We sell drive units from a catalogue to builders of automated guided vehicles. Their heavy platforms must move in any direction in narrow aisles, so they need a motor-driven wheel that also steers, ready to bolt under the chassis. Each wheel carries and moves its own share of the vehicle on level, dusty indoor concrete at 5 to 40 °C. Work runs for two shifts, mostly cruising, with short bursts of acceleration and turning on the spot.

The unit bolts to a flat chassis plate with eight M10 screws on a 224 mm circle, and nothing may stand above that face. The vehicle supplies 48 V and holds the motor drives. Under ISO 3691-4 the wheel must brake when power is lost. Customers must be able to change a worn tyre without draining oil.

We machine, weld and assemble in-house. Regular suppliers cover castings, forgings, mouldings, sheet metal, gears, heat treatment, coatings and catalogue components.

| Need | Target or limit |
|---|---|
| Volume | 400 a year |
| Load on the wheel | 1,500 kg, with 0.2 g sideways |
| Wheel diameter | 250 mm |
| Traction / steering power | 2.2 kW / 400 W |
| Speed | at least 1.1 m/s |
| Acceleration, full load | 0.5 m/s² |
| Steering range | at least 105° each way |
| Full swing at standstill, loaded | within 3 s |
| Steering angle | known to 0.5°, also at power-up |
| Emergency stop from full speed | within 1 m |
| Parking, power off | 5 % ramp |
| Floor to chassis face | at most 340 mm |
| Swept radius, loose leads excepted | at most 270 mm |
| Floor clearance beside the tyre, loose leads excepted | at least 20 mm |
| Mass | at most 70 kg |
| Works cost | at most €2,400 |

The designer's answer:

**What the floor asks for**

The wheel carries 1,500 × 9.81 = 14.7 kN, and 0.2 g adds 2.9 kN sideways at the floor. Accelerating at 0.5 m/s² with 2 % rolling resistance takes (750 + 294) N × 0.125 m = 131 N m, plus a little for the motor's own rotor. Cruising takes only about 37 N m.

Turning on the spot is harder. A hard tread that sinks 1.4 mm makes a patch about 37 × 72 mm, with a mean arm near 21 mm. At a friction of 0.7 that is about 220 N m. With the drag of the steering bearing I estimate 255 N m.

**Where 2.2 kW can go**

A motor standing over the wheel is the usual layout. Here the height limit leaves 90 mm over a 250 mm tyre, and nothing may pass the chassis face. My motor is about 185 mm long, so it can't stand there. A gearless motor inside the wheel would have to give some 200 N m from a rotor about 180 mm across and 60 mm long. That means about 65 kPa of shear at the air gap, several times what an uncooled machine holds. So the motor lies on the axle, beside the wheel.

The cost limit settles its type: a cage induction motor, with no magnets. I buy the wound stator and rotor and put them in a sawn, finned aluminium extrusion between two shields. It gives 6.3 N m at 3,320 rpm, which is 2.19 kW.

**Getting 34:1 past the wheel**

One pinion in a wheel-sized internal gear gives about 6:1. A planetary stage would fit on the axle, but it adds a carrier, three planets and their bearings to the cost. I take the drive round the wheel's bearings instead. A shaft runs from the motor through the hollow spindle to a gear case on the far side. There 13 teeth drive 74 at module 1.5, on a countershaft 65 mm above the axle. Its other end brings 13 teeth of module 2 back into a 78-tooth internal ring in the wheel. The ratio is 74/13 × 78/13 = 34.15. At 97 % per mesh that leaves 202 N m at the wheel and 97 rpm, or 1.27 m/s.

The last mesh carries 202 / 0.078 = 2.6 kN over 24 mm of tooth. Flank pressure is near 900 MPa nominal and about 1,150 with load factors, so both gears are case-hardened 16MnCr5.

The brake sits on the fast shaft's far end, where 8 N m does the work of 273 N m at the wheel. The lining's mean radius is about 30 mm, with two faces at a friction of 0.35, so its springs must press with roughly 390 N. A coil releases it, and loss of power applies it.

**One leg, and a tyre that comes off**

A fork would trap the tyre. A single leg leaves the motor's side open, but it bends. The payload acts 64 mm from the leg's middle, which gives 0.94 kN m, and the side load adds about 0.7 kN m near the top. The leg is also the gear case. At 400 a year I choose a ductile iron sand casting: it needs no costly die, and one core forms the gear chamber. The roots under the top pad and cheeks get 8 mm radii.

The chamber is 24 mm wide and open at the top, so the 21.5 mm long counter gear drops in. A lid clamped by the top plate closes it.

The hub carrier bolts to the case and carries the hub on two 80 × 110 × 20 tapered roller bearings. Picked shims under the motor flange set 0 to 0.05 mm of end play. The tyre is 18 mm of 93 Shore A polyurethane, cast on an iron rim of its own. Bonding it to the hub would mean opening the oil space at every change. Ten M8 screws hold the rim from the motor side, and its 151 mm bore passes over the 148 mm motor flange.

**Steering inside its own circle**

A servo fixed under the chassis would have to stand outside the swinging motor, about 280 mm from the steering axis, and the toothed ring would have to reach it. I let the servo swing too. The outer ring of a ball slewing bearing bolts to the chassis and carries 88 teeth. A 22-tooth pinion, 166 mm from the axis, walks round it. With a bought 50:1 planetary gearhead the total is 200:1. The 1.27 N m servo then gives 232 N m rated after losses and 579 N m at its peak. At that peak the teeth carry 579 / 0.133 = 4.4 kN.

The servo's own encoder would include the play of gearhead and pinion. A second, thin pinion therefore turns an absolute sensor with a turns counter. Its mesh has about 0.32 mm of play, which is 0.14° of steering.

Two switches open at 120° either way, and a solid stop acts at 128°. The height adds up as 250 mm of tyre, 16 mm of gap and pad, a 12 mm plate and a 28 mm ring: 306 mm. The pinion's countersunk screw ends 4 mm under the chassis face.

**Leads and oil**

Everything but the outer ring and what is fixed to it swings, so all leads ride along. The phase leads end on three M6 studs; sensors and servo end in plugs. The vehicle's harness needs a free loop, and two spare M6 threads under the plate take its clamp.

Case and wheel share one oil bath. Two large lip seals run on renewable hard sleeves. Oil that passes the brake-side shaft seal leaves by a weep hole before it reaches the lining.

**Building it**

Bearings, through shaft and counter gear go into the case first, then the carrier and the countershaft. The hub is built aside and slid on, the shims are picked, and the motor flange closes it. Tyre and motor follow. The motor is built and run as a unit, and four long screws hold it. Then come the brake, the top plate, the steering drive, the sensor and the slewing ring. The pinions go on last, the steering one heated and shrunk.

**Against the brief**

- Volume: not shown. Sand castings and turned or laser-cut pieces suit 400 a year, but our hours per unit must still be worked out.
- Two-shift duty, dust and 5 to 40 °C: to be tested. The steering pinion's unhardened C45 teeth must be calculated for it first.
- Load: to be tested. I estimate 180 MPa in tension and 255 MPa in compression at the leg's roots, so a proof load comes first. The iron's grade isn't set: EN-GJS-400-15 yields at 250 MPa, so a stronger one must be named and its fatigue worked out.
- Wheel diameter, 48 V supply and both powers: met as ratings. The motor has no fan, so 2.2 kW for long periods needs a heat run. A sensor in the winding lets the drive cut back. The brake coil needs 24 V from the buyer's inverter.
- Speed: met, 1.27 m/s. Acceleration: met, about 140 N m with the rotor against 202.
- Steering range: met, 120° each way.
- Loaded swing: 240° at 90°/s takes 2.7 s and leaves 0.3 s for starting and stopping, but 255 N m is 1.1 times the rated torque. It is a short overload, to be tested.
- Steering angle: 0.14° of play; the whole chain is to be tested. At power-up the absolute sensor gives it, provided its turns counter holds unpowered, which its maker must confirm.
- Emergency stop: 2.2 kN on about 1,670 kg, rotor included, gives 0.62 m, or 0.75 m with 0.1 s of delay. To be tested.
- Parking: met, 92 N m against 273.
- Braking at power loss (ISO 3691-4): the springs need no current; the assessment to the standard is still to be done.
- Chassis face: met, 306 mm, with the eight M10 threads on 224 mm and nothing above it.
- Swept radius: met, 239 mm at the motor's cap.
- Floor clearance: met, 27 mm under the carrier's disc and about 25.6 loaded. Tread wear beyond 5 mm would use it up, so the manual must set that limit.
- Mass: 62 kg by estimate; to be weighed.
- Tyre change without draining: met, but slow. The unit leaves the vehicle, and the motor and steering gearhead come off. The 72 mm pinion can't pass the plate's 40 mm hole, so it must first be drawn off its shrink fit, and heated to 200 °C to go back. Customers must be asked if they can do that.
- Works cost: not costed. The induction motor, bought gearhead, catalogue bearings and sand castings serve it. A costing against €2,400 must precede release.

The tyre runs only about 4 mm under the pad, so a stone stuck in the tread can scrape there. This stays open: the pad's arch must be raised, and 34 mm of height is free for it.

design.py (build123d, millimetres) builds the pieces and their assembly, and ends with product, the parts list, where each made piece names the folder of its shop programs. Its other words: bodies: what moves as one, the first standing still; joins: how the copies of a body hold; joints: a tree, each at 0 in the pose drawn; stops: copies that meet at the end of a range; couples: gears, screws, belts and cables; followers: pushed along until they touch; springs: their two ends; cables: drawn only; order: each copy with the way it comes from, and how far; show: about six seconds of the product at work; stands: false if it is held, hung or bolted down; mounted: what a wall, door or bench holds; slack: loose by nature, but captive; part_of: the larger machine; carries: the load of its use; yearly: how many are made in a year; spec: the ratings, loads, sizes and flows of such a product; drives: what moves each axis; tools: tool points with their payload; unit: two parts of one bought reducer or screw. Part 1 of 4:

FILE: design.py
"""Horizontal drive-and-steer wheel for heavy AGVs: 250 mm wheel, 2.2 kW traction, 400 W steering."""
import math
from collections import namedtuple

from build123d import *


# A stepped round body along z: where it starts, its outside and inside steps as (diameter, up to z), its edge chamfer, and that of its bores if they differ.
Round = namedtuple("Round", "start outside inside edge bore_edge", defaults=((), 0.5, None))
Gear = namedtuple("Gear", "module teeth shift backlash start end")
# kind: tapped, clear, counterbored, countersunk (size is the screw's); drilled, reamed, seat, pocket, groove (size is the diameter).
# A place lies in the hole's mouth, with its z pointing out of the hole. edge: the chamfer on a drilled, tapped or counterbored mouth.
Holes = namedtuple("Holes", "name kind size places depth through pitch edge", defaults=(False, None, 0))
Key = namedtuple("Key", "width length sunk keyway")  # DIN 6885 A: square section, depth in the shaft, depth in the hub
Bearing = namedtuple("Bearing", "bore outside width")
Seal = namedtuple("Seal", "shaft outside width")
ORing = namedtuple("ORing", "bore cord")

PITCH = {3: 0.5, 4: 0.7, 5: 0.8, 6: 1, 8: 1.25, 10: 1.5}
CLEARANCE = {3: 3.4, 4: 4.5, 5: 5.5, 6: 6.6, 8: 9}
COUNTERBORE = {4: (7.5, 6), 5: (9.5, 5.5), 6: (11, 6.2), 8: (14, 8.5)}  # diameter, depth
SUNK_HEAD = 2.24  # ISO 10642 head over the screw's size
PRESSURE_ANGLE = 20
DRILL_POINT = 140
SLIP = 0.04  # comes off a spigot or a shaft that is pushed in by hand
WIDE_SLIP = 0.15  # the same for the slewing ring in the top plate
PRESS = 0.04
LIGHT_PRESS = 0.03
BEARING_FIT = 0.01  # k5, under a ring that turns
END_FLOAT = 0.3  # behind a bearing or spigot that must not bottom
RUBBER_FIT = 0.3  # a bush or seal over its hole
LIP_FIT = 0.4  # a seal's lip under its shaft, a side
DRAFT = 1
# Cut edges that a hand meets are broken. On the ring's teeth, the carrier's step and the case's pad and boss the break is cut but not drawn
EDGE_BREAK = 0.4  # also the lead-in for a spring pin


def polar(radius, angle):
    return radius * math.cos(math.radians(angle)), radius * math.sin(math.radians(angle))


def circle_of(radius, count, first=0):
    return [polar(radius, first + 360 * k / count) for k in range(count)]


def mirrored(*points):
    return [(side * x, y) for x, y in points for side in (1, -1)]


def from_above(points, z):
    return [Pos(x, y, z) for x, y in points]


def from_below(points, z):
    return [Pos(x, y, z) * Rot(180, 0, 0) for x, y in points]


def from_side(angles, radius, z, inside=False):
    return [Rot(0, 0, angle) * Pos(radius, 0, z) * Rot(0, -90 if inside else 90, 0) for angle in angles]


CENTRE = [(0, 0)]

# ---- Main sizes. Pieces on the axle have their z along it, measured from the wheel's middle, and their y upward.
WHEEL_D, WHEEL_W = 250, 80
AXLE_Z = WHEEL_D / 2
PLATE_Z, PLATE_T = 266, 12
PLATE_TOP = PLATE_Z + PLATE_T
MOUNT_Z = 306
STEER_RANGE = 120

# ---- Standard parts
BALL_6201, BALL_6003, BALL_6004, BALL_6203 = Bearing(12, 32, 10), Bearing(17, 35, 10), Bearing(20, 42, 12), Bearing(17, 40, 12)
NEEDLE_NK22 = Bearing(22, 30, 16)
TAPER_32916, CUP_W = Bearing(80, 110, 20), 16
TAPER_32905, BALL_6905 = Bearing(25, 42, 12), Bearing(25, 42, 9)
WHEEL_SEAL, FLANGE_SEAL, SHAFT_SEAL = Seal(170, 190, 13), Seal(120, 140, 12), Seal(15, 30, 7)  # radial shaft seals of trade sizes
WEAR_SLEEVE_T, WEAR_SLEEVE_L = 0.3, 14.5  # the two large seals run on hard, plunge-ground sleeves, which can be renewed
PORT_RING, SCREW_RING, SPINDLE_RING = ORing(55, 2), ORing(10, 1.5), ORing(70, 2)
SQUEEZE, GROOVE_W = 0.2, 3  # of O-rings and flat gaskets; a face groove for a 2 mm cord is filled to 65 %
CIRCLIP_T, CIRCLIP_GROOVE_D, CIRCLIP_GROOVE_W = 1.75, 42.5, 1.85  # DIN 472 for a 40 bore
SMALL_KEY, SERVO_KEY, STEER_KEY = Key(4, 10, 2.5, 1.8), Key(5, 20, 3, 2.3), Key(6, 25, 3.5, 2.8)


def gland(ring):
    return (1 - SQUEEZE) * ring.cord


def ring_groove(ring, places):
    return Holes("O-ring groove", "groove", ring.bore + ring.cord + GROOVE_W, places, gland(ring))


# ---- Slewing ring. Upright pieces have their z from the floor.
RING_Z, CHASSIS_SCREW_R = 284, 112
RING_TEETH = Gear(3, 88, 1 / 3, 0.15, RING_Z, 300)
BALL_D, BALLS, BALL_CIRCLE, BALL_Z, BALL_SPACER_L = 10, 42, 182, 293, 3.5  # balls and spacers fill the race to 4 mm
RACE_R, RACE_PLAY = 0.525 * BALL_D, 0.02  # each groove is a gothic arch of two such arcs
RACE_SHIFT = (RACE_R - BALL_D / 2 - RACE_PLAY) / math.sqrt(2)  # of their centres, so that the balls bear at 45 degrees
PLUG_GROOVE_R = BALL_D / 2 + 0.06  # relieved: the plug carries no load
RACE_GAP, SLEW_SEAL_D, SLEW_SEAL_H = 1, 188, 2
SLEW_GROOVE_D, SLEW_SEAL_FOOT, RING_COLLAR_D, RING_COLLAR_H = 192, 2.3, 200, 2.5  # each seal's foot is squeezed in a groove; a collar holds the lower one
INNER_Z, INNER_TOP, INNER_BORE, INNER_D = PLATE_TOP - 1, 302, 125, BALL_CIRCLE - RACE_GAP
PLUG_D, PLUG_ANGLE, NIPPLE_ANGLE, INNER_SCREW_R = 12, 112.5, 157.5, 74
PLUG_FROM, PLUG_TO = INNER_BORE / 2 + 0.5, INNER_D / 2 - 0.5
# The cam presses a roller in by 3.8 at the end of the range, where its switch opens, and by 5.2 beyond it.
CAM_T, CAM_IN, CAM_OUT, CAM_RISE, CAM_HALF, CAM_RAMP = 4, 116, 136.5, 7, 41, 6
CAM_SCREWS, CAM_PINS = ([polar(123, 180 + a) for a in angles] for angles in ((-35, 0, 35), (-17.5, 17.5)))
# Behind the switches, at 128 degrees either way, an end of the cam meets a block on the plate
STOP_ANGLE, STOP_T, STOP_IN, STOP_OUT, STOP_SCREWS = 128, 5, 102, 134, [(110, 0), (125, 0)]
STOP_HALF = 180 - CAM_HALF - CAM_RAMP - STOP_ANGLE


def tip(gear):
    return gear.module * (gear.teeth + 2 + 2 * gear.shift)


SLEW_SEAL_Z = (RING_Z, INNER_TOP - SLEW_SEAL_H)
OUTER_RING = Round(RING_Z - RING_COLLAR_H, [(RING_COLLAR_D, RING_Z), (tip(RING_TEETH), RING_TEETH.end), (254, MOUNT_Z)],
                   [(SLEW_SEAL_D, RING_Z + SLEW_SEAL_H), (BALL_CIRCLE + RACE_GAP, INNER_TOP - SLEW_SEAL_H), (SLEW_SEAL_D, MOUNT_Z)], 1, 0.5)
CHASSIS_THREADS = Holes("chassis threads", "tapped", 10, from_above(circle_of(CHASSIS_SCREW_R, 8, 22.5), MOUNT_Z), MOUNT_Z - RING_Z, True, edge=EDGE_BREAK)
CAM_THREADS = Holes("cam threads", "tapped", 4, from_below(CAM_SCREWS, RING_Z), 8)
CAM_HOLES = Holes("screw holes", "countersunk", 4, from_below(CAM_SCREWS, 0), CAM_T, True)
# Two spring pins in drilled holes (H12) give to the scatter of their spacing, and share the stop's 4.7 kN
CAM_PIN_SEATS = Holes("cam pin holes", "drilled", 6, from_below(CAM_PINS, RING_Z), 8.5, edge=EDGE_BREAK)
CAM_PIN_HOLES = Holes("pin holes", "drilled", CAM_PIN_SEATS.size, from_above(CAM_PINS, CAM_T), CAM_T, True, edge=EDGE_BREAK)
STOP_HOLES = Holes("screw holes", "countersunk", 6, from_above(STOP_SCREWS, STOP_T), STOP_T, True)
INNER_RING = Round(INNER_Z, [(INNER_D - WIDE_SLIP, INNER_TOP)], [(INNER_BORE, INNER_TOP)])
INNER_HOLES = Holes("screw holes", "counterbored", 8, from_above(circle_of(INNER_SCREW_R, 8), INNER_TOP), INNER_TOP - INNER_Z, True, edge=EDGE_BREAK)
PLUG_PIN_HOLE = Holes("plug pin hole", "reamed", 4, from_above([polar(INNER_SCREW_R, PLUG_ANGLE)], INNER_TOP), INNER_TOP - INNER_Z, True)
FILLING_HOLE = Holes("filling hole", "reamed", PLUG_D, from_side([PLUG_ANGLE], INNER_D / 2, BALL_Z), (INNER_D - INNER_BORE) / 2 + 1, True)
GREASE_HOLE = Holes("grease hole", "drilled", 3, from_side([NIPPLE_ANGLE], INNER_D / 2, BALL_Z), (INNER_D - INNER_BORE) / 2 + 1, True)
NIPPLE_THREAD = Holes("nipple thread", "tapped", 6, from_side([NIPPLE_ANGLE], INNER_BORE / 2, BALL_Z, inside=True), 8)
PLUG = Round(PLUG_FROM, [(PLUG_D - SLIP, PLUG_TO)], edge=0.3)  # its z is the ring's radius
PLUG_CROSS_HOLE = Holes("pin hole", "reamed", PLUG_PIN_HOLE.size, from_side([90], PLUG_D / 2, INNER_SCREW_R), PLUG_D, True)

# ---- Steering drive: 88 / 22 x 50 = 200 : 1. Each pinion stands on a tooth of the ring.
STEER_TEETH = Gear(3, 22, 0, 0.15, RING_Z + 0.5, RING_TEETH.end - 0.5)
FEEDBACK_TEETH = STEER_TEETH._replace(start=285, end=293)
PINION_R = RING_TEETH.module * ((RING_TEETH.teeth + STEER_TEETH.teeth) / 2 + RING_TEETH.shift)
PINION_ANGLE = 12 * 360 / RING_TEETH.teeth
STEER_AT, FEEDBACK_AT = polar(PINION_R, PINION_ANGLE), polar(PINION_R, -PINION_ANGLE)
GEARHEAD_STAGES = (10, 5)
UNIT_D, UNIT_PILOT, UNIT_PILOT_TOP, UNIT_SCREW_R = 80, 60, PLATE_Z + 3, 35  # face of an 80 frame planetary gearhead
# The pinion is slid on at 200 C, without force, and shrinks; its grip of 170 N m takes the reversals; the key is a reserve
STEER_SHAFT_D, STEER_SHOULDER, STEER_KEY_Z = 20, 270, 284
STEER_PINION = Round(STEER_SHOULDER, [(36, STEER_TEETH.start), (tip(STEER_TEETH), STEER_TEETH.end)], [(STEER_SHAFT_D - LIGHT_PRESS, STEER_TEETH.end)], 1, 0.5)
WASHER_T, WASHER_BOSS, WASHER_GAP = 2.5, 1.5, 0.5  # a shaft ends short of its washer, so that the screw clamps the hub
PINION_WASHER = Round(-WASHER_BOSS, [(11.6, 0), (42, WASHER_T)], edge=0.3)
PINION_WASHER_HOLE = Holes("screw hole", "countersunk", 6, from_above(CENTRE, WASHER_T), WASHER_T + WASHER_BOSS, True)
STEER_SHAFT_TOP, FEEDBACK_SHAFT_TOP = (teeth.end - WASHER_BOSS - WASHER_GAP for teeth in (STEER_TEETH, FEEDBACK_TEETH))
GEARHEAD_TOP, GEARHEAD_Z, GEARHEAD_SPIGOT, GEARHEAD_SCREW_Z, GEARHEAD_SCREW_ANGLE = 252, 188, 72, 240, 40
GEARHEAD_RING_D, STAGE_Z, CARRIER_T = 63, ((213.5, 220.5), (225, 235)), 3.5
ADAPTER_SIDE, ADAPTER_CORNER, ADAPTER_Z, ADAPTER_TOP, ADAPTER_SCREW_Z = 86, 7, 181, 209, 194
SERVO_SIDE, SERVO_PILOT, SERVO_SCREW_R, SERVO_SHAFT_D, SERVO_SHAFT_L = 80, 70, 45, 14, 30  # face and shaft of an 80 frame servo
SERVO_FLANGE_Z, SERVO_BODY_Z, SERVO_CAP_Z, SERVO_CAP_D, SERVO_SHAFT_TOP = 173, 103, 55, 70, ADAPTER_Z + SERVO_SHAFT_L
SERVO_GLANDS, SERVO_LEAD_D = ((113, SERVO_SIDE / 2 - 1), (88, SERVO_CAP_D / 2)), 7  # power and encoder: height, and the face's distance from the axis
SERVO_GROOVES = (9, 13.5, 18, 22.5)
INPUT_BEARING_Z = ADAPTER_TOP - BALL_6905.width
OUTPUT_BEARING_Z = (PLATE_Z - 2 * TAPER_32905.width - 2, PLATE_Z - TAPER_32905.width)
# The gearhead's slit hub clamps the servo's shaft; its screw is reached through a plugged hole
CLAMP_D, CLAMP_FROM, CLAMP_TO, CLAMP_SLIT, CLAMP_Y, CLAMP_Z, CLAMP_SEAT = 34, 187, 198, 1.5, -12, 193, 4
CLAMP_ACCESS, CLAMP_HOLE, CLAMP_THREAD = (
    Holes(name, kind, size, [Pos(x, CLAMP_Y, CLAMP_Z) * Rot(0, -90, 0)], depth, True) for name, kind, size, x, depth in (
        ("key hole", "drilled", 8, -UNIT_D / 2, UNIT_D / 2 - CLAMP_SEAT), ("screw hole", "clear", 4, -CLAMP_SEAT, CLAMP_SEAT), ("clamp thread", "tapped", 4, CLAMP_SLIT / 2, CLAMP_D / 2 - CLAMP_SEAT)))
RADIAL_ANGLES = [GEARHEAD_SCREW_ANGLE - PINION_ANGLE + 90 * k for k in range(4)]
ADAPTER = Round(ADAPTER_Z, [(ADAPTER_SIDE * math.sqrt(2) - ADAPTER_CORNER, GEARHEAD_Z), (GEARHEAD_SPIGOT - SLIP, ADAPTER_TOP)],
                [(SERVO_PILOT, ADAPTER_Z + 3.5), (38, INPUT_BEARING_Z), (BALL_6905.outside, ADAPTER_TOP)])
SERVO_THREADS = Holes("servo threads", "tapped", 5, from_above(circle_of(SERVO_SCREW_R, 4, 45), GEARHEAD_Z), GEARHEAD_Z - ADAPTER_Z, True)
ADAPTER_THREADS = Holes("radial threads", "tapped", 4, from_side(RADIAL_ANGLES, GEARHEAD_SPIGOT / 2, ADAPTER_SCREW_Z), 7.5)
RING_SCREW_HOLES = Holes("radial holes", "countersunk", 4, [p for z in (ADAPTER_SCREW_Z, GEARHEAD_SCREW_Z) for p in from_side(RADIAL_ANGLES, UNIT_D / 2 - 0.3, z)], 4, True)
GEARHEAD_THREADS = [Holes("face threads", "tapped", 6, from_above(circle_of(UNIT_SCREW_R, 8, -PINION_ANGLE), PLATE_Z), 10),
                    Holes("radial threads", "tapped", 4, from_side(RADIAL_ANGLES, GEARHEAD_SPIGOT / 2, GEARHEAD_SCREW_Z), 7)]

# ---- Steering feedback
FEEDBACK_Z, STUB_D, STUB_Z, FEEDBACK_KEY_Z = 233, 10, 209, 275.5
FEEDBACK_BEARING_Z = UNIT_PILOT_TOP - 2 * BALL_6201.width
SENSOR_D, SENSOR_H, SENSOR_TOP, SENSOR_SCREW_R, SENSOR_LEAD_ANGLE = 38, 11.5, 246.5, 23, 60  # a flat kit encoder without bearings of its own
FEEDBACK_COLLAR = 2
SENSOR_COVER_D, SENSOR_COVER_T, SENSOR_COVER_SCREWS = 72, 1.5, circle_of(31.5, 3)
FEEDBACK_PINION = Round(UNIT_PILOT_TOP, [(18.4, UNIT_PILOT_TOP + 2), (23, FEEDBACK_TEETH.start), (tip(FEEDBACK_TEETH), FEEDBACK_TEETH.end)], [(BALL_6201.bore, FEEDBACK_TEETH.end)], 0.8, 0.5)
FEEDBACK_SHAFT = Round(STUB_Z, [(STUB_D, FEEDBACK_BEARING_Z - FEEDBACK_COLLAR), (16, FEEDBACK_BEARING_Z), (BALL_6201.bore, UNIT_PILOT_TOP), (BALL_6201.bore - SLIP, FEEDBACK_SHAFT_TOP)], edge=0.4)
FEEDBACK_END_THREAD = Holes("end thread", "tapped", 6, from_above(CENTRE, FEEDBACK_SHAFT_TOP), 9.5)
FEEDBACK_HOUSING = Round(FEEDBACK_Z, [(UNIT_D, PLATE_Z), (UNIT_PILOT - SLIP, UNIT_PILOT_TOP)],
                         [(SENSOR_COVER_D + 0.4, FEEDBACK_Z + SENSOR_COVER_T), (55, SENSOR_TOP), (22, FEEDBACK_BEARING_Z), (BALL_6201.outside, UNIT_PILOT_TOP)])
FEEDBACK_THREADS = Holes("face threads", "tapped", 6, from_above(circle_of(UNIT_SCREW_R, 4), PLATE_Z), 10)
SENSOR_THREADS = Holes("sensor threads", "tapped", 3, from_below(circle_of(SENSOR_SCREW_R, 2, SENSOR_LEAD_ANGLE + 90), SENSOR_TOP), 8)
SENSOR_COVER_THREADS = Holes("cover threads", "tapped", 3, from_below(SENSOR_COVER_SCREWS, FEEDBACK_Z + SENSOR_COVER_T), 8)
SIGNAL_LEAD_D, SIGNAL_BUSH_D = 4.5, 6
SENSOR_LEAD_HOLE = Holes("lead hole", "drilled", SIGNAL_BUSH_D, from_side([SENSOR_LEAD_ANGLE], UNIT_D / 2, SENSOR_TOP - SENSOR_H / 2), 14, True)

# ---- Limit switches. A switch has its x pointing away from the ring; the second one is turned over.
SWITCH_R, SWITCH_ANGLE, SWITCH_SIZE = 150, 23.7, (16, 28, 10.3)
SWITCH_SUNK, SWITCH_RECESS, SWITCH_RECESS_AT = 2, (27, 31), (1, 0)  # the roller passes under the ring's teeth
SWITCH_SCREWS = [(5.15, -11.1), (-5.15, 11.1)]  # V-type micro switch: holes 22.2 x 10.3
LEVER_PIVOT, LEVER_END, ROLLER_AT, ROLLER_D, LEVER_W, LEVER_SWING = (-9.5, 11), (-14, -14), (-17, -14), 4.8, 4.2, 12.5
SPADE, SPADES = (4, 0.8, 4.8), [(SWITCH_SIZE[0] / 2 + 1.5, y) for y in (-4, 6)]  # 4.8 x 0.8 tabs
SWITCH_COVER_SIZE, SWITCH_COVER_AT, SWITCH_COVER_T = (25, 44), (3.5, 6), 1.5
SWITCH_COVER_BEND, SWITCH_COVER_LEG = 1.5, 8  # its end toward the pinion is bent down
SWITCH_FLOOR = PLATE_TOP - SWITCH_SUNK
SWITCH_Z = SWITCH_FLOOR + SWITCH_SIZE[2] / 2
SWITCHES = [Rot(0, 0, side * SWITCH_ANGLE) * Pos(SWITCH_R, 0, SWITCH_Z) * Rot(90 - 90 * side, 0, 0) for side in (1, -1)]
SWITCH_POINTS = [tuple((place * Pos(*at)).position)[:2] for place in SWITCHES for at in SWITCH_SCREWS]

# ---- Traction gears: 74 / 13 x 78 / 13 = 34.15 : 1
COUNTER_Y = 65
COUNTER_AT = [(0, COUNTER_Y)]
INPUT_TEETH = Gear(1.5, 13, 0.35, 0.08, -71, -55.5)
COUNTER_TEETH = Gear(1.5, 74, -0.52, 0.08, -70, -56.5)
# Both gears of the last mesh are case-hardened, and its flanks bear 1150 MPa at the rated torque. The pinion is hobbed with 0.01 of crown
OUTPUT_TEETH = Gear(2, 13, 0.35, 0.1, -25.5, -1)
INTERNAL_TEETH, INTERNAL_TIP = Gear(2, 78, 0.35, -0.1, -25, 0), 154
COUNTER_SPLINE, COUNTER_NECK, COUNTER_BORE = Gear(0.8, 25, 0, 0.06, -77.5, -68.5), 17.9, 18.5  # 35 MPa at the peak of 72 N m
SPLINE = Gear(0.8, 16, 0, 0.06, -8, 3.5)
MOTOR_SPLINE = SPLINE._replace(start=4.5, end=16)
SPLINE_NECK, SPLINE_RUN_OUT, SLEEVE_BORE = 10.6, 11, 11.3

# ---- Gear case
CASE_HALF, CASE_TOP, CASE_IN, CASE_OUT, CASE_PARTING, CASE_BOSS = 70, PLATE_Z - AXLE_Z, -44, -84, -62, -97
CASE_WAIST, CASE_BOTTOM_R, CASE_FOOT, FOOT_R, CASE_FILLET = 25, 53, -28, 8, 3
PAD_END, PAD_UNDER, PAD_ARCH_R = 36, 118, WHEEL_D / 2 + 3
CHEEK_END, CHEEK_IN, CHEEK_UNDER, CHEEK_ROOF = -100, 52, 110, 132
LEG_FILLET = 8  # the roots under the cheeks and the pad, where the leg bends most
BOSS_R, BOSS_Y, BOSS_FOOT_R, BRAKE_D = 36, 79, 42, 100
CHAMBER_R, CHAMBER_W, SUMP_R, SUMP_FLOOR, SUMP_FLOOR_R, STOCK = 59, 24, 22, -44, 10, 2.5
CHAMBER_OUT = CASE_PARTING - CHAMBER_W / 2
LID_SIZE, LID_R, LID_T, GASKET_T = (128, 34), 6.5, 3, 2
LID_DEPTH = LID_T + (1 - SQUEEZE) * GASKET_T
COVER_D, COVER_T, COVER_Y = 63, 3, 82
COVER_SCREWS = circle_of(26.5, 3, 90)
COVER_GASKET_T, WINDOW_D, SIGHT_D, SIGHT_Y = 1, 24, 14, 96
COVER_OUT = COVER_T + (1 - SQUEEZE) * COVER_GASKET_T
PAD_SCREWS, PAD_DOWELS = mirrored((60, -88), (60, -36), (60, 26)), mirrored((61, -12))
CARRIER_SCREWS, CARRIER_DOWEL, CARRIER_PILOT = mirrored((59, 30), (59, 3), (57, -24)), [(36, -32)], 50
INPUT_BEARING_X, COUNTER_BEARING_X, LOCATING_PLAY = -91, -90, 0.1
CIRCLIP_X = COUNTER_BEARING_X + BALL_6203.width
# Case and wheel share one oil bath, joined at the floor of the sump. It is filled to the plug in the case's side and drained under the axle
OIL_WAY, OIL_WAY_D, FILLER_Y, FILLER_X, FILLER_FACE, FILLER_BORE = [(0, -39)], 8, 17, -66, 61, 10
BRAKE_TURN, BRAKE_PILOT, BRAKE_PILOT_H = 5, 44, 3
BRAKE_FLANGE_SCREWS = circle_of(41, 3, BRAKE_TURN)


def on_pad(points):
    return [Pos(y, CASE_TOP, x) * Rot(-90, 0, 0) for y, x in points]


CARRIER_GROOVES, BRAKE_GROOVE = ring_groove(PORT_RING, from_above(CENTRE + COUNTER_AT, CASE_IN)), ring_groove(PORT_RING, from_below(CENTRE, CASE_BOSS))
CASE_INNER_HOLES = [
    Holes("carrier pilot", "seat", CARRIER_PILOT, from_above(CENTRE, CASE_IN), 5),
    Holes("shaft way", "pocket", BALL_6003.outside + 2, from_above(CENTRE, CASE_IN), CASE_IN - CHAMBER_OUT),
    Holes("countershaft way", "pocket", BALL_6203.outside + 2, from_above(COUNTER_AT, CASE_IN), CASE_IN - CHAMBER_OUT),
    Holes("6003 seat", "seat", BALL_6003.outside, from_above(CENTRE, CHAMBER_OUT), CHAMBER_OUT - INPUT_BEARING_X + END_FLOAT),
    Holes("6203 seat", "seat", BALL_6203.outside, from_above(COUNTER_AT, CHAMBER_OUT), CHAMBER_OUT - COUNTER_BEARING_X + LOCATING_PLAY),
    Holes("inner ring's relief", "pocket", 31, from_above(COUNTER_AT, COUNTER_BEARING_X - LOCATING_PLAY), 1),
    Holes("oil way", "drilled", OIL_WAY_D, from_above(OIL_WAY, CASE_IN), CASE_IN - CASE_PARTING, True),
    Holes("carrier threads", "tapped", 8, from_above(CARRIER_SCREWS, CASE_IN), 12.5),
    Holes("dowel hole", "reamed", 8, from_above(CARRIER_DOWEL, CASE_IN), 10), CARRIER_GROOVES]
CASE_OUTER_HOLES = [
    Holes("brake pilot", "seat", BRAKE_PILOT, from_below(CENTRE, CASE_BOSS), BRAKE_PILOT_H + END_FLOAT),
    Holes("shaft hole", "pocket", 28, from_below(CENTRE, CASE_BOSS), INPUT_BEARING_X - CASE_BOSS + 1),
    Holes("washer window", "pocket", WINDOW_D, from_below(COUNTER_AT, CASE_BOSS), COUNTER_BEARING_X - CASE_BOSS + 1),
    Holes("sight hole", "drilled", SIGHT_D, from_below([(0, SIGHT_Y)], CASE_BOSS), CHAMBER_OUT - CASE_BOSS, True),
    Holes("brake threads", "tapped", 6, from_below(BRAKE_FLANGE_SCREWS, CASE_BOSS), 11), BRAKE_GROOVE,
    Holes("cover threads", "tapped", 4, from_below([(x, y + COVER_Y) for x, y in COVER_SCREWS], CASE_BOSS), 7.5)]
CASE_TOP_HOLES = [Holes("plate threads", "tapped", 8, on_pad(PAD_SCREWS), 16.5), Holes("dowel holes", "reamed", 8, on_pad(PAD_DOWELS), 10)]
BREATHER_HOLE = Holes("breather thread", "tapped", 8, [Pos(CASE_HALF, 118, CASE_PARTING) * Rot(0, 90, 0)], CASE_HALF - CHAMBER_R, True)
FILLER_SEAT = Holes("filler's spot face", "pocket", 18, [Pos(CASE_HALF, FILLER_Y, FILLER_X) * Rot(0, 90, 0)], CASE_HALF - FILLER_FACE)
FILLER_THREAD = Holes("filler thread", "tapped", 12, [FILLER_SEAT.places[0] * Pos(0, 0, -FILLER_SEAT.depth)], 13, False, 1.5)
FILLER_HOLE = Holes("filler hole", "drilled", FILLER_BORE, FILLER_THREAD.places, FILLER_FACE - SUMP_R, True)

# ---- Top plate
PLATE_R, PLATE_CORNER_R, PLATE_BORE, STEER_HOLE, FEEDBACK_HOLE = 153, 48, 110, 40, 25
# One dowel's hole places the plate. The other dowel lies in a slot that points at it and only keeps the plate from turning
DOWEL_HOLE_AT, DOWEL_SLOT_AT = ((x, y) for y, x in PAD_DOWELS)
DOWEL_SLOT_W, DOWEL_SLOT_L = 8.02, 9
PLATE_TOP_HOLES = [
    Holes("ring pilot", "pocket", INNER_D, from_above(CENTRE, PLATE_TOP), PLATE_TOP - INNER_Z),
    Holes("ring threads", "tapped", 8, from_above(circle_of(INNER_SCREW_R, 8), INNER_Z), INNER_Z - PLATE_Z, True),
    Holes("dowel hole", "reamed", 8, from_above([DOWEL_HOLE_AT], INNER_Z), INNER_Z - PLATE_Z, True),
    Holes("stop threads", "tapped", 6, from_above(STOP_SCREWS, PLATE_TOP), PLATE_T, True),
    Holes("switch threads", "tapped", 3, from_above(SWITCH_POINTS, SWITCH_FLOOR), PLATE_T - SWITCH_SUNK, True)]
PAD_HOLES = Holes("case screw holes", "countersunk", 8, [Pos(x, y, INNER_Z if math.hypot(x, y) < INNER_D / 2 else PLATE_TOP) for y, x in PAD_SCREWS], PLATE_T, True)
UNIT_HOLES = Holes("unit screw holes", "counterbored", 6, [Pos(*at) * place for at, count in ((STEER_AT, 8), (FEEDBACK_AT, 4)) for place in from_above(circle_of(UNIT_SCREW_R, count), PLATE_TOP)], PLATE_T, True, edge=EDGE_BREAK)
# The hole under the ring's teeth stays empty, so that the gearhead comes off with the ring in place
UNIT_SCREWS = UNIT_HOLES._replace(places=[place for place in UNIT_HOLES.places if math.hypot(place.position.X, place.position.Y) > tip(RING_TEETH) / 2])
UNIT_PILOTS = Holes("unit pilots", "seat", UNIT_PILOT, from_below([STEER_AT, FEEDBACK_AT], PLATE_Z), UNIT_PILOT_TOP - PLATE_Z + END_FLOAT)
# Two clips under the plate grip the sensor's and the switches' leads; two spare threads take the clamp of the vehicle's harness
CLIP_BORE, CLIP_T, CLIP_W, CLIP_REACH = 8, 1.2, 9.5, 11
CLIP_THREADS = Holes("clip threads", "tapped", 4, from_below([(138, -4), (138, 22)], PLATE_Z), 9)
HARNESS_THREADS = Holes("harness threads", "tapped", 6, from_below([(122, -22), (122, 22)], PLATE_Z), 8)

# ---- Hub carrier and shafts
DISC_D, DISC_FACE, COLLAR_D = 196, -26, 90
DISC_PAD_R, DISC_STEP, DISC_STEP_W, DISC_STEP_FROM, DISC_STEP_ARC = 77, 1, 50, 145, 250  # the disc's rim lies lower than the pad that the case bears on
CONE_X, HUB_SHOULDER = -1, 4
CUP_X = CONE_X + TAPER_32916.width
OUTER_CONE_X = CUP_X + HUB_SHOULDER + TAPER_32916.width
# The motor flange is screwed solid onto the spindle's end. With the wheel seated, the outer cone's depth under that end is measured,
# and shim rings of 0.5 to 1 in all are picked for 0 to 0.05 of end play. They lie outside the O-ring and don't change its squeeze.
SHIM_D, SHIM_T, FLANGE_PILOT_L, FLANGE_SCREWS = 100, 1, 4, circle_of(28, 6)
SPINDLE_END = OUTER_CONE_X + SHIM_T + FLANGE_PILOT_L
INNER_BEARING_X, SHAFT_SEAL_X, NEEDLE_X = -39, -27, -43
CARRIER = Round(CASE_IN - 4, [(CARRIER_PILOT - SLIP, CASE_IN), (DISC_D, CASE_IN + 3), (WHEEL_SEAL.shaft, DISC_FACE), (COLLAR_D, CONE_X), (TAPER_32916.bore - SLIP, SPINDLE_END)],
                [(BALL_6003.outside, INNER_BEARING_X + BALL_6003.width), (26, SHAFT_SEAL_X), (SHAFT_SEAL.outside, SHAFT_SEAL_X + SHAFT_SEAL.width), (36, SPINDLE_END)])
CARRIER_HOLES = Holes("screw holes", "counterbored", 8, from_above(CARRIER_SCREWS, DISC_FACE), DISC_FACE - CASE_IN, True)
FLANGE_THREADS = Holes("flange threads", "tapped", 8, from_above(FLANGE_SCREWS, SPINDLE_END), 14.5)
SPINDLE_GROOVE = ring_groove(SPINDLE_RING, from_above(CENTRE, SPINDLE_END))
DRAIN_THREAD = Holes("drain thread", "tapped", 12, from_below([(0, -68)], CASE_IN), DISC_FACE - CASE_IN, True, 1.5)
OIL_OUTLET_X = -20.5
OIL_OUTLET = Holes("oil outlet", "drilled", 6, from_side([-90], COLLAR_D / 2, OIL_OUTLET_X), COLLAR_D / 2 + OIL_WAY[0][1], True)
SCREW_RING_SEATS = Holes("O-ring seats", "pocket", SCREW_RING.bore + 2 * SCREW_RING.cord + 0.5, from_below(CARRIER_SCREWS + OIL_WAY, CASE_IN), gland(SCREW_RING))
PLUG_WASHER_D, PLUG_WASHER_T = 16, 1.5
CARRIER_BACK_HOLES = [
    Holes("journal way", "pocket", 27, from_below(COUNTER_AT, CASE_IN), DISC_FACE - CASE_IN + 0.5),
    Holes("needle bearing seat", "seat", NEEDLE_NK22.outside - LIGHT_PRESS, from_below(COUNTER_AT, CASE_IN), NEEDLE_X + NEEDLE_NK22.width - CASE_IN),
    Holes("dowel hole", "reamed", 8, from_below(CARRIER_DOWEL, CASE_IN), 10),
    Holes("oil way", "pocket", OIL_WAY_D, from_below(OIL_WAY, CASE_IN), OIL_OUTLET_X + OIL_WAY_D / 2 - CASE_IN), DRAIN_THREAD, SCREW_RING_SEATS]
BRAKE_HUB_X, BRAKE_HUB_L, BRAKE_SHAFT_D = -126, 12, 12
INPUT_SEAT, COUNTER_SEAT = BALL_6003.bore + BEARING_FIT, BALL_6203.bore + BEARING_FIT  # the bearings pass clear over the seals' tracks
THROUGH_SHAFT = Round(BRAKE_HUB_X + WASHER_GAP, [
    (BRAKE_SHAFT_D - SLIP, BRAKE_HUB_X + BRAKE_HUB_L), (SHAFT_SEAL.shaft, INPUT_BEARING_X), (INPUT_SEAT, INPUT_BEARING_X + BALL_6003.width), (20, INPUT_BEARING_X + BALL_6003.width + 2),
    (16, INPUT_TEETH.start), (tip(INPUT_TEETH), INPUT_TEETH.end), (16, INNER_BEARING_X - 2), (20, INNER_BEARING_X), (INPUT_SEAT, INNER_BEARING_X + BALL_6003.width),
    (SHAFT_SEAL.shaft, SPLINE.start - SPLINE_RUN_OUT), (SPLINE_NECK, SPLINE.start), (tip(SPLINE), SPLINE.end)], edge=0.4)
THROUGH_END_THREAD = Holes("end thread", "tapped", 4, from_below(CENTRE, THROUGH_SHAFT.start), 10)
# The needles run on the countershaft's hardened journal, ground to g5, which also centres the gear. The end screw draws gear and 6203 against its shoulder.
GEAR_PILOT_X = COUNTER_TEETH.end - 4
COUNTERSHAFT = Round(COUNTER_BEARING_X + WASHER_GAP, [
    (COUNTER_SEAT, COUNTER_SPLINE.start), (tip(COUNTER_SPLINE), COUNTER_SPLINE.end), (COUNTER_NECK, GEAR_PILOT_X),
    (NEEDLE_NK22.bore, OUTPUT_TEETH.start), (tip(OUTPUT_TEETH), OUTPUT_TEETH.end)], edge=0.4)
COUNTER_END_THREAD = Holes("end thread", "tapped", 6, from_below(CENTRE, COUNTERSHAFT.start), 11)
COUNTER_GEAR = Round(CIRCLIP_X, [(24, CIRCLIP_X + 1), (28, COUNTER_TEETH.start), (tip(COUNTER_TEETH), COUNTER_TEETH.end)],
                     [(COUNTER_BORE, GEAR_PILOT_X), (NEEDLE_NK22.bore + SLIP, COUNTER_TEETH.end)])
END_WASHER_D, END_WASHER_T = 22, 6
END_WASHER_HOLE = Holes("screw hole", "countersunk", 6, from_above(CENTRE, END_WASHER_T), END_WASHER_T, True)
SLEEVE = Round(SPLINE.start - SPLINE_RUN_OUT + 1, [(22, MOTOR_SPLINE.end + SPLINE_RUN_OUT - 1)], [(SLEEVE_BORE, MOTOR_SPLINE.end + SPLINE_RUN_OUT - 1)])

# ---- Wheel
# The tyre is a ring of its own on the closed hub. Ten M8 screws of grade 12.9 hold it from the motor's side, on a dry face that grips with 37 kN.
RIM_D, RIM_BORE, TREAD_TAPER, TREAD_EDGE, TREAD_CROWN = 214, 151, 1.5, 4, 0.5
HUB_D, RIM_X, RING_GEAR_D, CUP_SEAT = 202, 24, 188, TAPER_32916.outside - PRESS
RIM_SCREWS = circle_of(94, 10)
# The ring gear's pilot centres it and its screws drive. Four spring pins in drilled holes (H12) clock it and back the screws up; they give to what the quench moves.
HUB_SCREWS, HUB_PINS, HUB_PIN_D = circle_of(87.5, 10, 18), circle_of(87.5, 4, 9), 6
RIM = Round(-WHEEL_W / 2, [(RIM_D, WHEEL_W / 2)], [(HUB_D, RIM_X), (RIM_BORE, WHEEL_W / 2)], 0.4, 0.8)
RIM_HOLES = Holes("screw holes", "counterbored", 8, from_above(RIM_SCREWS, WHEEL_W / 2), WHEEL_W / 2 - RIM_X, True, edge=EDGE_BREAK)
HUB = Round(-WHEEL_W / 2, [(HUB_D - SLIP, RIM_X), (FLANGE_SEAL.shaft, WHEEL_W / 2)], [
    (WHEEL_SEAL.outside, WHEEL_SEAL.width - WHEEL_W / 2), (RING_GEAR_D, INTERNAL_TEETH.end), (CUP_SEAT, CUP_X), (102, CUP_X + HUB_SHOULDER), (CUP_SEAT, WHEEL_W / 2)], 1, 0.5)
HUB_HOLES = [Holes("rim threads", "tapped", 8, from_above(RIM_SCREWS, RIM_X), 14.5),
             Holes("ring gear threads", "tapped", 5, from_below(HUB_SCREWS, INTERNAL_TEETH.end), 12),
             Holes("pin holes", "drilled", HUB_PIN_D, from_below(HUB_PINS, INTERNAL_TEETH.end), 10.5, edge=EDGE_BREAK)]
RING_GEAR = Round(INTERNAL_TEETH.start, [(RING_GEAR_D - SLIP, INTERNAL_TEETH.end)], [(INTERNAL_TIP, INTERNAL_TEETH.end)], 0.4)
RING_GEAR_HOLES = Holes("screw holes", "counterbored", 5, from_below(HUB_SCREWS, RING_GEAR.start), INTERNAL_TEETH.end - RING_GEAR.start, True)
RING_GEAR_PINS = Holes("pin holes", "drilled", HUB_PIN_D, from_above(HUB_PINS, INTERNAL_TEETH.end), INTERNAL_TEETH.end - RING_GEAR.start, True, edge=EDGE_BREAK)

# ---- Traction motor. It is built and run as a unit between its own two shields; the tie screws hold it to the flange on the spindle.
MOTOR_D, MOTOR_FROM, MOTOR_TO, MOTOR_END, MOTOR_BOSS, CAP_END = 140, 52, 204, 218, 223, 237
SHELL_D, EXTRUDED_BORE, FINS, FIN_ROOT, FIN_TIP = 127, 117, 40, 4.4, 2.8
LAND_Y, LAND_HALF = 68, 29
TIE_R, EAR_R = 69, 7.5
TIE_POINTS = circle_of(TIE_R, 4, 45)
STATOR_D, STATOR_BORE, STATOR_FROM, STATOR_TO, WINDING_HEAD, SLOTS = 120, 75, 80, 170, 16, 24
AIR_GAP, ROTOR_BORE, FRONT_BORE, SPIGOT_H, SHIELD_ROOM = 0.35, 25, 118.5, 4, 110
STATOR_SEAT, END_BORE = STATOR_D - 0.18, 121  # the stator is shrunk in at 220 C and stays tight to 150 C
SHIELD_SPIGOT = END_BORE + 0.1  # both shields are pressed in
FRONT_BEARING_X, REAR_BEARING_X, WAVE_GAP, FRONT_SHIELD_T = 58, 206, 2, 5
ENCODER_D, ENCODER_H, ENCODER_SHAFT_D, ENCODER_SCREW_R = 32, 10, 8, 25
FRONT_FACE = FRONT_BEARING_X + BALL_6004.width
FLANGE_D, FLANGE_X, FLANGE_FACE, FRONT_SHIELD_X = 148, RIM_X + 1, MOTOR_FROM + SPIGOT_H - 0.5, MOTOR_FROM + SPIGOT_H
MOTOR_FLANGE = Round(FLANGE_X, [(FLANGE_D, MOTOR_FROM), (END_BORE - SLIP, FLANGE_FACE)], [
    (FLANGE_SEAL.outside, FLANGE_X + FLANGE_SEAL.width), (FLANGE_SEAL.shaft + 5, OUTER_CONE_X + SHIM_T), (TAPER_32916.bore, SPINDLE_END), (26, FLANGE_FACE)])
FLANGE_HOLES = Holes("screw holes", "countersunk", 8, from_above(FLANGE_SCREWS, FLANGE_FACE), FLANGE_FACE - SPINDLE_END, True)
TIE_THREADS = Holes("tie threads", "tapped", 6, from_above(TIE_POINTS, MOTOR_FROM), 10.5)
FRONT_SHIELD = Round(FRONT_SHIELD_X, [(SHIELD_SPIGOT, FRONT_SHIELD_X + FRONT_SHIELD_T), (52, FRONT_FACE)], [(30, FRONT_BEARING_X), (BALL_6004.outside, FRONT_FACE)])
HOUSING = Round(MOTOR_FROM, [(MOTOR_D + 10, MOTOR_TO)],
                [(END_BORE, FRONT_SHIELD_X + FRONT_SHIELD_T), (FRONT_BORE, STATOR_FROM), (STATOR_SEAT, STATOR_TO), (END_BORE, MOTOR_TO)], 0.4)  # the turned faces
REAR_SHIELD = Round(MOTOR_TO - SPIGOT_H, [(SHIELD_SPIGOT, MOTOR_TO), (2 * (TIE_R + EAR_R) + 1, MOTOR_END), (92, MOTOR_BOSS)],
                    [(SHIELD_ROOM, REAR_BEARING_X), (BALL_6004.outside, REAR_BEARING_X + BALL_6004.width + WAVE_GAP), (22, MOTOR_BOSS)])
TIE_HOLES = Holes("tie holes", "clear", 6, from_above(TIE_POINTS, MOTOR_END), MOTOR_END - MOTOR_TO, True)
CAP_SCREWS, CAP_FLANGE_TO, ENCODER_LEAD_X = circle_of(35, 3, 30), MOTOR_BOSS + 5, MOTOR_BOSS + 8.5
CAP_THREADS = Holes("cap threads", "tapped", 4, from_above(CAP_SCREWS, MOTOR_BOSS), 8.5)
ENCODER_THREADS = Holes("encoder threads", "tapped", 3, from_above(circle_of(ENCODER_SCREW_R, 2), MOTOR_BOSS), 7.5)
THERMAL_R, THERMAL_LEAD_D = 26, 2  # the lead of the winding's temperature sensor
THERMAL_HOLE = Holes("lead hole", "drilled", 3.5, from_above([(0, THERMAL_R)], MOTOR_BOSS), MOTOR_BOSS - REAR_BEARING_X, True)
CAP = Round(MOTOR_BOSS, [(82, CAP_FLANGE_TO), (60, CAP_END)], [(58, MOTOR_BOSS + 3.6), (50, CAP_END - 2), (0, CAP_END)], 0.8)
CAP_HOLES = Holes("screw holes", "clear", 4, from_above(CAP_SCREWS, CAP_FLANGE_TO), CAP_FLANGE_TO - MOTOR_BOSS, True)
CAP_LEAD_HOLE = Holes("lead hole", "drilled", SIGNAL_BUSH_D, from_side([90], 30, ENCODER_LEAD_X), 6, True)
MOTOR_SEAT = BALL_6004.bore + BEARING_FIT
MOTOR_SHAFT = Round(MOTOR_SPLINE.start, [
    (tip(SPLINE), MOTOR_SPLINE.end), (SPLINE_NECK, MOTOR_SPLINE.end + SPLINE_RUN_OUT), (17, FRONT_BEARING_X), (MOTOR_SEAT, FRONT_FACE), (26, STATOR_FROM - 6), (30, STATOR_FROM),
    (ROTOR_BORE + PRESS, STATOR_TO), (24, REAR_BEARING_X), (MOTOR_SEAT, REAR_BEARING_X + BALL_6004.width), (ENCODER_SHAFT_D, MOTOR_BOSS + ENCODER_H)], edge=0.4)

# ---- Terminals. The block has its z upward from the housing's land.
BLOCK_SIZE, BLOCK_X, BUSH_X, PHASE_PITCH = (23, 2 * LAND_HALF - 1, 17), 135.5, 192, 19
PHASES = (-PHASE_PITCH, 0, PHASE_PITCH)
LAND_Z = AXLE_Z + LAND_Y
STUD_AF, STUD_COLLAR, STUD_DOWN, STUD_UP, NUT_H = 11, 3, 14, 22, 5.2
LEAD_D, BUSH_NECK, BUSH_D, BUSH_H, BUSH_DOWN = 9, 12, 18, 13, 12
LUG_T, LUG_RISE, LUG_D, LUG_BORE, LUG_BARREL, BOOT_FROM, BOOT_TO, BOOT_D = 1.5, 14, 8.5, 5.5, 18, 8, 34, 12.5
BLOCK_SCREWS = [(0, side * PHASE_PITCH / 2) for side in (-1, 1)]
BLOCK_HOLES = Holes("screw holes", "counterbored", 4, from_above(BLOCK_SCREWS, BLOCK_SIZE[2]), BLOCK_SIZE[2], True)
STUD_THREADS = Holes("stud threads", "tapped", 6, from_above([(0, y) for y in PHASES], BLOCK_SIZE[2]), BLOCK_SIZE[2], True)  # the studs end 3 over the housing
STUD = Round(-STUD_DOWN, [(6, -2), (4.7, 0), (STUD_AF / math.cos(math.radians(30)), STUD_COLLAR), (4.7, STUD_COLLAR + 1.5), (6, STUD_UP)], edge=0.5)
BLOCK_THREADS = Holes("block threads", "tapped", 4, [Pos(y, LAND_Y, BLOCK_X) * Rot(-90, 0, 0) for _, y in BLOCK_SCREWS], 10, True)
BUSH_HOLES = Holes("lead holes", "drilled", BUSH_NECK, [Pos(y, LAND_Y, BUSH_X) * Rot(-90, 0, 0) for y in PHASES], 15, True)

# ---- Spring brake, 8 N m
BRAKE_END, FRICTION_X, DISC_T, ARMATURE_T, BRAKE_GAP = -146, -115, 7, 5, 0.3
ARMATURE_X = FRICTION_X - DISC_T - ARMATURE_T
POLE_X = ARMATURE_X - BRAKE_GAP
BRAKE_SCREW_R, BRAKE_SPACER_D, HUB_SQUARE, FRICTION_D = 42, 8, 22, 70
BRAKE_SCREWS, RELEASE_SCREWS = circle_of(BRAKE_SCREW_R, 3, BRAKE_TURN + 60), circle_of(BRAKE_SCREW_R, 3, BRAKE_TURN)
BRAKE_SPRINGS, SPRING_D, SPRING_WIRE, SPRING_L = circle_of(BRAKE_SCREW_R, 6, BRAKE_TURN + 30), 7, 1.2, 14
COIL_IN, COIL_OUT, COIL_DEPTH, BRAKE_LEAD_ANGLE, BRAKE_LEAD_X, BRAKE_LEAD_D = 44, 70, 13.5, BRAKE_TURN + 135, -137, 5
BRAKE_FLANGE = Round(FRICTION_X, [(BRAKE_D, CASE_BOSS), (BRAKE_PILOT - SLIP, CASE_BOSS + BRAKE_PILOT_H)],
                     [(34, FRICTION_X + 2), (20, CASE_BOSS + BRAKE_PILOT_H - SHAFT_SEAL.width), (SHAFT_SEAL.outside, CASE_BOSS + BRAKE_PILOT_H)])
BRAKE_FLANGE_HOLES = Holes("screw holes", "counterbored", 6, from_below(BRAKE_FLANGE_SCREWS, FRICTION_X), CASE_BOSS - FRICTION_X, True)
BRAKE_THREADS = Holes("brake threads", "tapped", 5, from_below(BRAKE_SCREWS, FRICTION_X), 11.5)
WEEP_HOLE = Holes("weep hole", "drilled", 4, from_side([-90], BRAKE_D / 2, -105), BRAKE_D / 2 - 9, True)  # oil that passes the seal runs out before the disc
MAGNET = Round(BRAKE_END, [(BRAKE_D, POLE_X)], [(44, BRAKE_END + 0.6), (0, POLE_X - 8), (26, POLE_X)], 0.8)
MAGNET_HOLES = Holes("screw holes", "counterbored", 5, from_below(BRAKE_SCREWS, BRAKE_END), POLE_X - BRAKE_END, True, edge=EDGE_BREAK)
RELEASE_HOLES = Holes("holes for hand release screws", "clear", 4, from_below(RELEASE_SCREWS, BRAKE_END), POLE_X - BRAKE_END, True, edge=EDGE_BREAK)
SPRING_POCKETS = Holes("spring pockets", "pocket", SPRING_D + 0.5, from_above(BRAKE_SPRINGS, POLE_X), SPRING_L - BRAKE_GAP)

BRAKE_LEAD_HOLE = Holes("lead hole", "drilled", 7, from_side([BRAKE_LEAD_ANGLE], BRAKE_D / 2, BRAKE_LEAD_X), (BRAKE_D - COIL_OUT) / 2 + 1, True)
ARMATURE_D, ARMATURE_BORE = 97, 29.5
ARMATURE_HOLES = [Holes("guide holes", "reamed", BRAKE_SPACER_D, from_above(BRAKE_SCREWS, ARMATURE_T), ARMATURE_T, True),
                  Holes("hand release threads", "tapped", 4, from_above(RELEASE_SCREWS, ARMATURE_T), ARMATURE_T, True)]
BRAKE_SPACER = Round(0, [(BRAKE_SPACER_D - 0.1, FRICTION_X - POLE_X)], [(5.2, FRICTION_X - POLE_X)], 0.3)
BRAKE_HUB = Round(0, [(28, BRAKE_HUB_L)], [(BRAKE_SHAFT_D, BRAKE_HUB_L)], 0.4)


# ---- Sketches and tools that the pieces share

def corners(body):
    """The half section of a stepped round body as (radius, z), with its outer edges chamfered."""
    def side(steps):
        starts = [body.start, *(z for _, z in steps)]
        return [(d / 2, z) for (d, end), start in zip(steps, starts) for z in (start, end)]

    outside = side(body.outside)
    loop = outside + side(body.inside or [(0, body.outside[-1][1])])[::-1]
    points = []
    for a, b, c in zip(loop[-1:] + loop, loop, loop[1:] + loop[:1]):
        before, after = math.dist(a, b), math.dist(b, c)
        size = min(body.edge if b in outside else body.bore_edge or body.edge, 0.45 * before, 0.45 * after)
        if b[0] and size >= 0.2 and (b[0] - a[0]) * (c[1] - b[1]) > (b[1] - a[1]) * (c[0] - b[0]):
            points += [tuple(q + (p - q) * size / length for p, q in zip(other, b)) for other, length in ((a, before), (c, after))]
        elif before:
            points.append(b)
    return points


def half_section(points):
    """A sketch to revolve about z, from a Round or from (radius, z) points."""
    with BuildSketch(Plane.XZ) as sketch:
        with BuildLine():
            Polyline(*(corners(points) if isinstance(points, Round) else points), close=True)
        make_face()
    return sketch.sketch


def flank(gear, inner, outer, count=5):
    """(radius, half the tooth's angle) along an involute flank."""
    alpha = math.radians(PRESSURE_ANGLE)
    pitch_r = gear.module * gear.teeth / 2
    base = pitch_r * math.cos(alpha)
    half = (gear.module * (math.pi / 2 + 2 * gear.shift * math.tan(alpha)) - gear.backlash) / (2 * pitch_r) + math.tan(alpha) - alpha
    first, last = (math.sqrt(max(r * r / base ** 2 - 1, 0)) for r in (inner, outer))
    rolls = [first + (last - first) * k / (count - 1) for k in range(count)]
    return [(base * math.hypot(1, roll), math.degrees(half - roll + math.atan(roll))) for roll in rolls]


def tooth_gaps(gear):
    """All that lies outside a gear's teeth, at its lower face. A tooth stands on +x."""
    root, beyond, step = tip(gear) / 2 - 2.25 * gear.module, tip(gear) / 2 + 0.05 * gear.module, 360 / gear.teeth
    line = flank(gear, root, beyond)
    rise, fall = [polar(r, -a) for r, a in line], [polar(r, a) for r, a in line[::-1]]
    feet = [polar(root, a) for a in (line[0][1], step - line[0][1])] if line[0][0] > root + 0.01 else []
    with BuildLine() as tooth:
        Spline(*rise)
        Line(rise[-1], fall[0])
        Spline(*fall)
        Polyline(fall[-1], *feet, polar(line[0][0], step - line[0][1]))
    teeth = Wire([Rot(0, 0, step * k) * edge for k in range(gear.teeth) for edge in tooth.edges()])
    return Pos(0, 0, gear.start) * Face(Wire.make_circle(beyond + gear.module), [teeth])


def broach_outline(gear, bore, outside):
    """The outline of a broach for internal teeth: a gap of the piece lies on +x."""
    line = flank(gear, bore / 2 - 0.1, outside / 2, 3)
    tooth = [(r, -a) for r, a in line] + line[::-1]
    return [polar(r, a + 360 * k / gear.teeth) for k in range(gear.teeth) for r, a in tooth]


INTERNAL_BROACH = broach_outline(INTERNAL_TEETH, INTERNAL_TIP, tip(INTERNAL_TEETH) + 0.5 * INTERNAL_TEETH.module)
SPLINE_BROACH = broach_outline(SPLINE._replace(backlash=0), SLEEVE.inside[0][0] + 1, tip(SPLINE) + 0.3)
COUNTER_BROACH = broach_outline(COUNTER_SPLINE._replace(backlash=0), COUNTER_BORE + 0.6, tip(COUNTER_SPLINE) + 0.3)


def core_size(holes):
    """Diameter and depth of the drill that goes before a tap or a reamer."""
    if holes.kind == "tapped":
        pitch = holes.pitch or PITCH[holes.size]
        return round(holes.size - pitch + 0.001, 1), holes.depth + 2 * pitch
    return holes.size - 0.2, holes.depth + 1


def bores(*sets):
    """The solids that sets of holes take out of a piece."""
    solids = []
    for holes in sets:
        r, bottom = (CLEARANCE[holes.size] if holes.kind in ("clear", "counterbored", "countersunk") else holes.size) / 2, -holes.depth - 0.5 * holes.through
        mouth = [(r, 0)]
        if holes.kind == "counterbored":
            head_d, head_h = COUNTERBORE[holes.size]
            mouth = [(head_d / 2, 0), (head_d / 2, -head_h), (r, -head_h)]
        elif holes.kind == "countersunk":
            head_r = SUNK_HEAD * holes.size / 2
            mouth = [(head_r, 0), (r, r - head_r)]
        elif holes.kind in ("seat", "reamed"):
            mouth = [(r + 0.3, 0), (r, -0.3)]
        if holes.edge:
            mouth[:1] = [(mouth[0][0] + holes.edge, 0), (mouth[0][0], -holes.edge)]
        floor = [(r, bottom), (0, bottom)]
        if holes.kind in ("tapped", "reamed") and not holes.through:
            core, deep = core_size(holes)
            floor = [(r, bottom), (core / 2, bottom), (core / 2, -deep), (0, -deep - core / 2 / math.tan(math.radians(DRILL_POINT / 2)))]
        inner = r - GROOVE_W if holes.kind == "groove" else 0
        with BuildPart() as tool:
            revolve(half_section([(inner, 0.5), (mouth[0][0], 0.5), *mouth, *floor[:-1], (inner, floor[-1][1])]), Axis.Z)
        solids += [place * tool.part for place in holes.places]
    return solids


def key_seat(key, shaft_d, z):
    """The sketch of a key seat on +x, at its floor."""
    with BuildSketch(Plane.YZ.offset(shaft_d / 2 - key.sunk)) as sketch:
        with Locations((0, z)):
            SlotOverall(key.length, key.width, rotation=90)
    return sketch.sketch


def keyway(key, bore, z):
    """The sketch of a hub's keyway on +x."""
    with BuildSketch(Plane.XY.offset(z)) as sketch:
        Rectangle(bore / 2 + key.keyway, key.width, align=(Align.MIN, Align.CENTER))
    return sketch.sketch


def race(side):
    """The section of a ball groove. side: 1 for the inner ring, -1 for the outer."""
    with BuildSketch(Plane.XZ) as sketch:
        for way, mode in ((1, Mode.ADD), (-1, Mode.INTERSECT)):
            with Locations(Pos(BALL_CIRCLE / 2 + side * RACE_SHIFT, BALL_Z + way * RACE_SHIFT) * Rot(0, 0, 90 - 90 * side)):
                Circle(RACE_R, mode=mode)
    return sketch.sketch


def bore_groove(d, z, width):
    """The solid that a groove takes out of a bore, from z upward."""
    with BuildPart(Plane.XY.offset(z)) as tool:
        Cylinder(d / 2, width, align=(Align.CENTER, Align.CENTER, Align.MIN))
    return tool.part


def sector(inner, outer, start, end):
    with BuildSketch() as sketch:
        with BuildLine():
            for radius, other, first, last in ((outer, inner, start, end), (inner, outer, end, start)):
                ThreePointArc(*(polar(radius, a) for a in (first, (first + last) / 2, last)))
                Line(polar(radius, last), polar(other, last))
        make_face()
    return sketch.sketch


def tangent_point(point, radius):
    """Where a line from a point on the right touches the underside of a circle about the origin."""
    return polar(radius, math.degrees(math.atan2(point[1], point[0]) - math.acos(radius / math.hypot(*point))))


def flipped(point):
    return -point[0], point[1]


# ---- Slewing ring and top plate

def make_outer_ring():
    with BuildPart() as ring:
        revolve(half_section(OUTER_RING), Axis.Z)
        revolve(race(-1), Axis.Z, mode=Mode.SUBTRACT)
        extrude(tooth_gaps(RING_TEETH), RING_TEETH.end - RING_TEETH.start, dir=(0, 0, 1), mode=Mode.SUBTRACT)
        add([bore_groove(SLEW_GROOVE_D, z, SLEW_SEAL_H) for z in SLEW_SEAL_Z], mode=Mode.SUBTRACT)
        add(bores(CHASSIS_THREADS, CAM_THREADS, CAM_PIN_SEATS), mode=Mode.SUBTRACT)
    return ring.part


def make_inner_ring():
    with BuildPart() as ring:
        revolve(half_section(INNER_RING), Axis.Z)
        revolve(race(1), Axis.Z, mode=Mode.SUBTRACT)
        add(bores(INNER_HOLES, FILLING_HOLE, GREASE_HOLE), mode=Mode.SUBTRACT)
        add(bores(PLUG_PIN_HOLE, NIPPLE_THREAD), mode=Mode.SUBTRACT)
    return ring.part


def make_filling_plug():
    with BuildPart() as plug:
        revolve(half_section(PLUG), Axis.Z)
        with Locations(Rot(90, 0, 0)):
            Torus(BALL_CIRCLE / 2, PLUG_GROOVE_R, mode=Mode.SUBTRACT)
        add(bores(PLUG_CROSS_HOLE._replace(kind="drilled")), mode=Mode.SUBTRACT)
    return plug.part


def make_trip_cam():
    ramp_r, end = CAM_OUT - CAM_RISE, CAM_HALF + CAM_RAMP
    with BuildPart() as cam:
        with BuildSketch():
            with BuildLine():
                ThreePointArc(*(polar(CAM_OUT, 180 + a) for a in (-CAM_HALF, 0, CAM_HALF)))
                ThreePointArc(*(polar(CAM_IN, 180 + a) for a in (-end, 0, end)))
                for side in (-1, 1):
                    Polyline(polar(CAM_OUT, 180 + side * CAM_HALF), polar(ramp_r, 180 + side * end), polar(CAM_IN, 180 + side * end))
            make_face()
        extrude(amount=CAM_T)
        add(bores(CAM_HOLES, CAM_PIN_HOLES), mode=Mode.SUBTRACT)
    return cam.part


def make_stop_block():
    with BuildPart() as block:
        extrude(sector(STOP_IN, STOP_OUT, -STOP_HALF, STOP_HALF), STOP_T, dir=(0, 0, 1))
        add(bores(STOP_HOLES), mode=Mode.SUBTRACT)
    return block.part


def plate_outline():
    lean = PINION_ANGLE + math.degrees(math.acos((PLATE_R - PLATE_CORNER_R) / PINION_R))
    with BuildSketch() as sketch:
        with BuildLine():
            ThreePointArc(polar(PLATE_R, lean), (-PLATE_R, 0), polar(PLATE_R, -lean))
            for side, at in ((1, STEER_AT), (-1, FEEDBACK_AT)):
                corner = [Vector(at) + Vector(polar(PLATE_CORNER_R, side * a)) for a in (lean, lean / 2, 0)]
                Line(polar(PLATE_R, side * lean), corner[0])
                ThreePointArc(*corner)
            Line(Vector(STEER_AT) + (PLATE_CORNER_R, 0), Vector(FEEDBACK_AT) + (PLATE_CORNER_R, 0))
        make_face()
        Circle(PLATE_BORE / 2, mode=Mode.SUBTRACT)
        for at, d in ((STEER_AT, STEER_HOLE), (FEEDBACK_AT, FEEDBACK_HOLE)):
            with Locations(at):
                Circle(d / 2, mode=Mode.SUBTRACT)
    return sketch.sketch
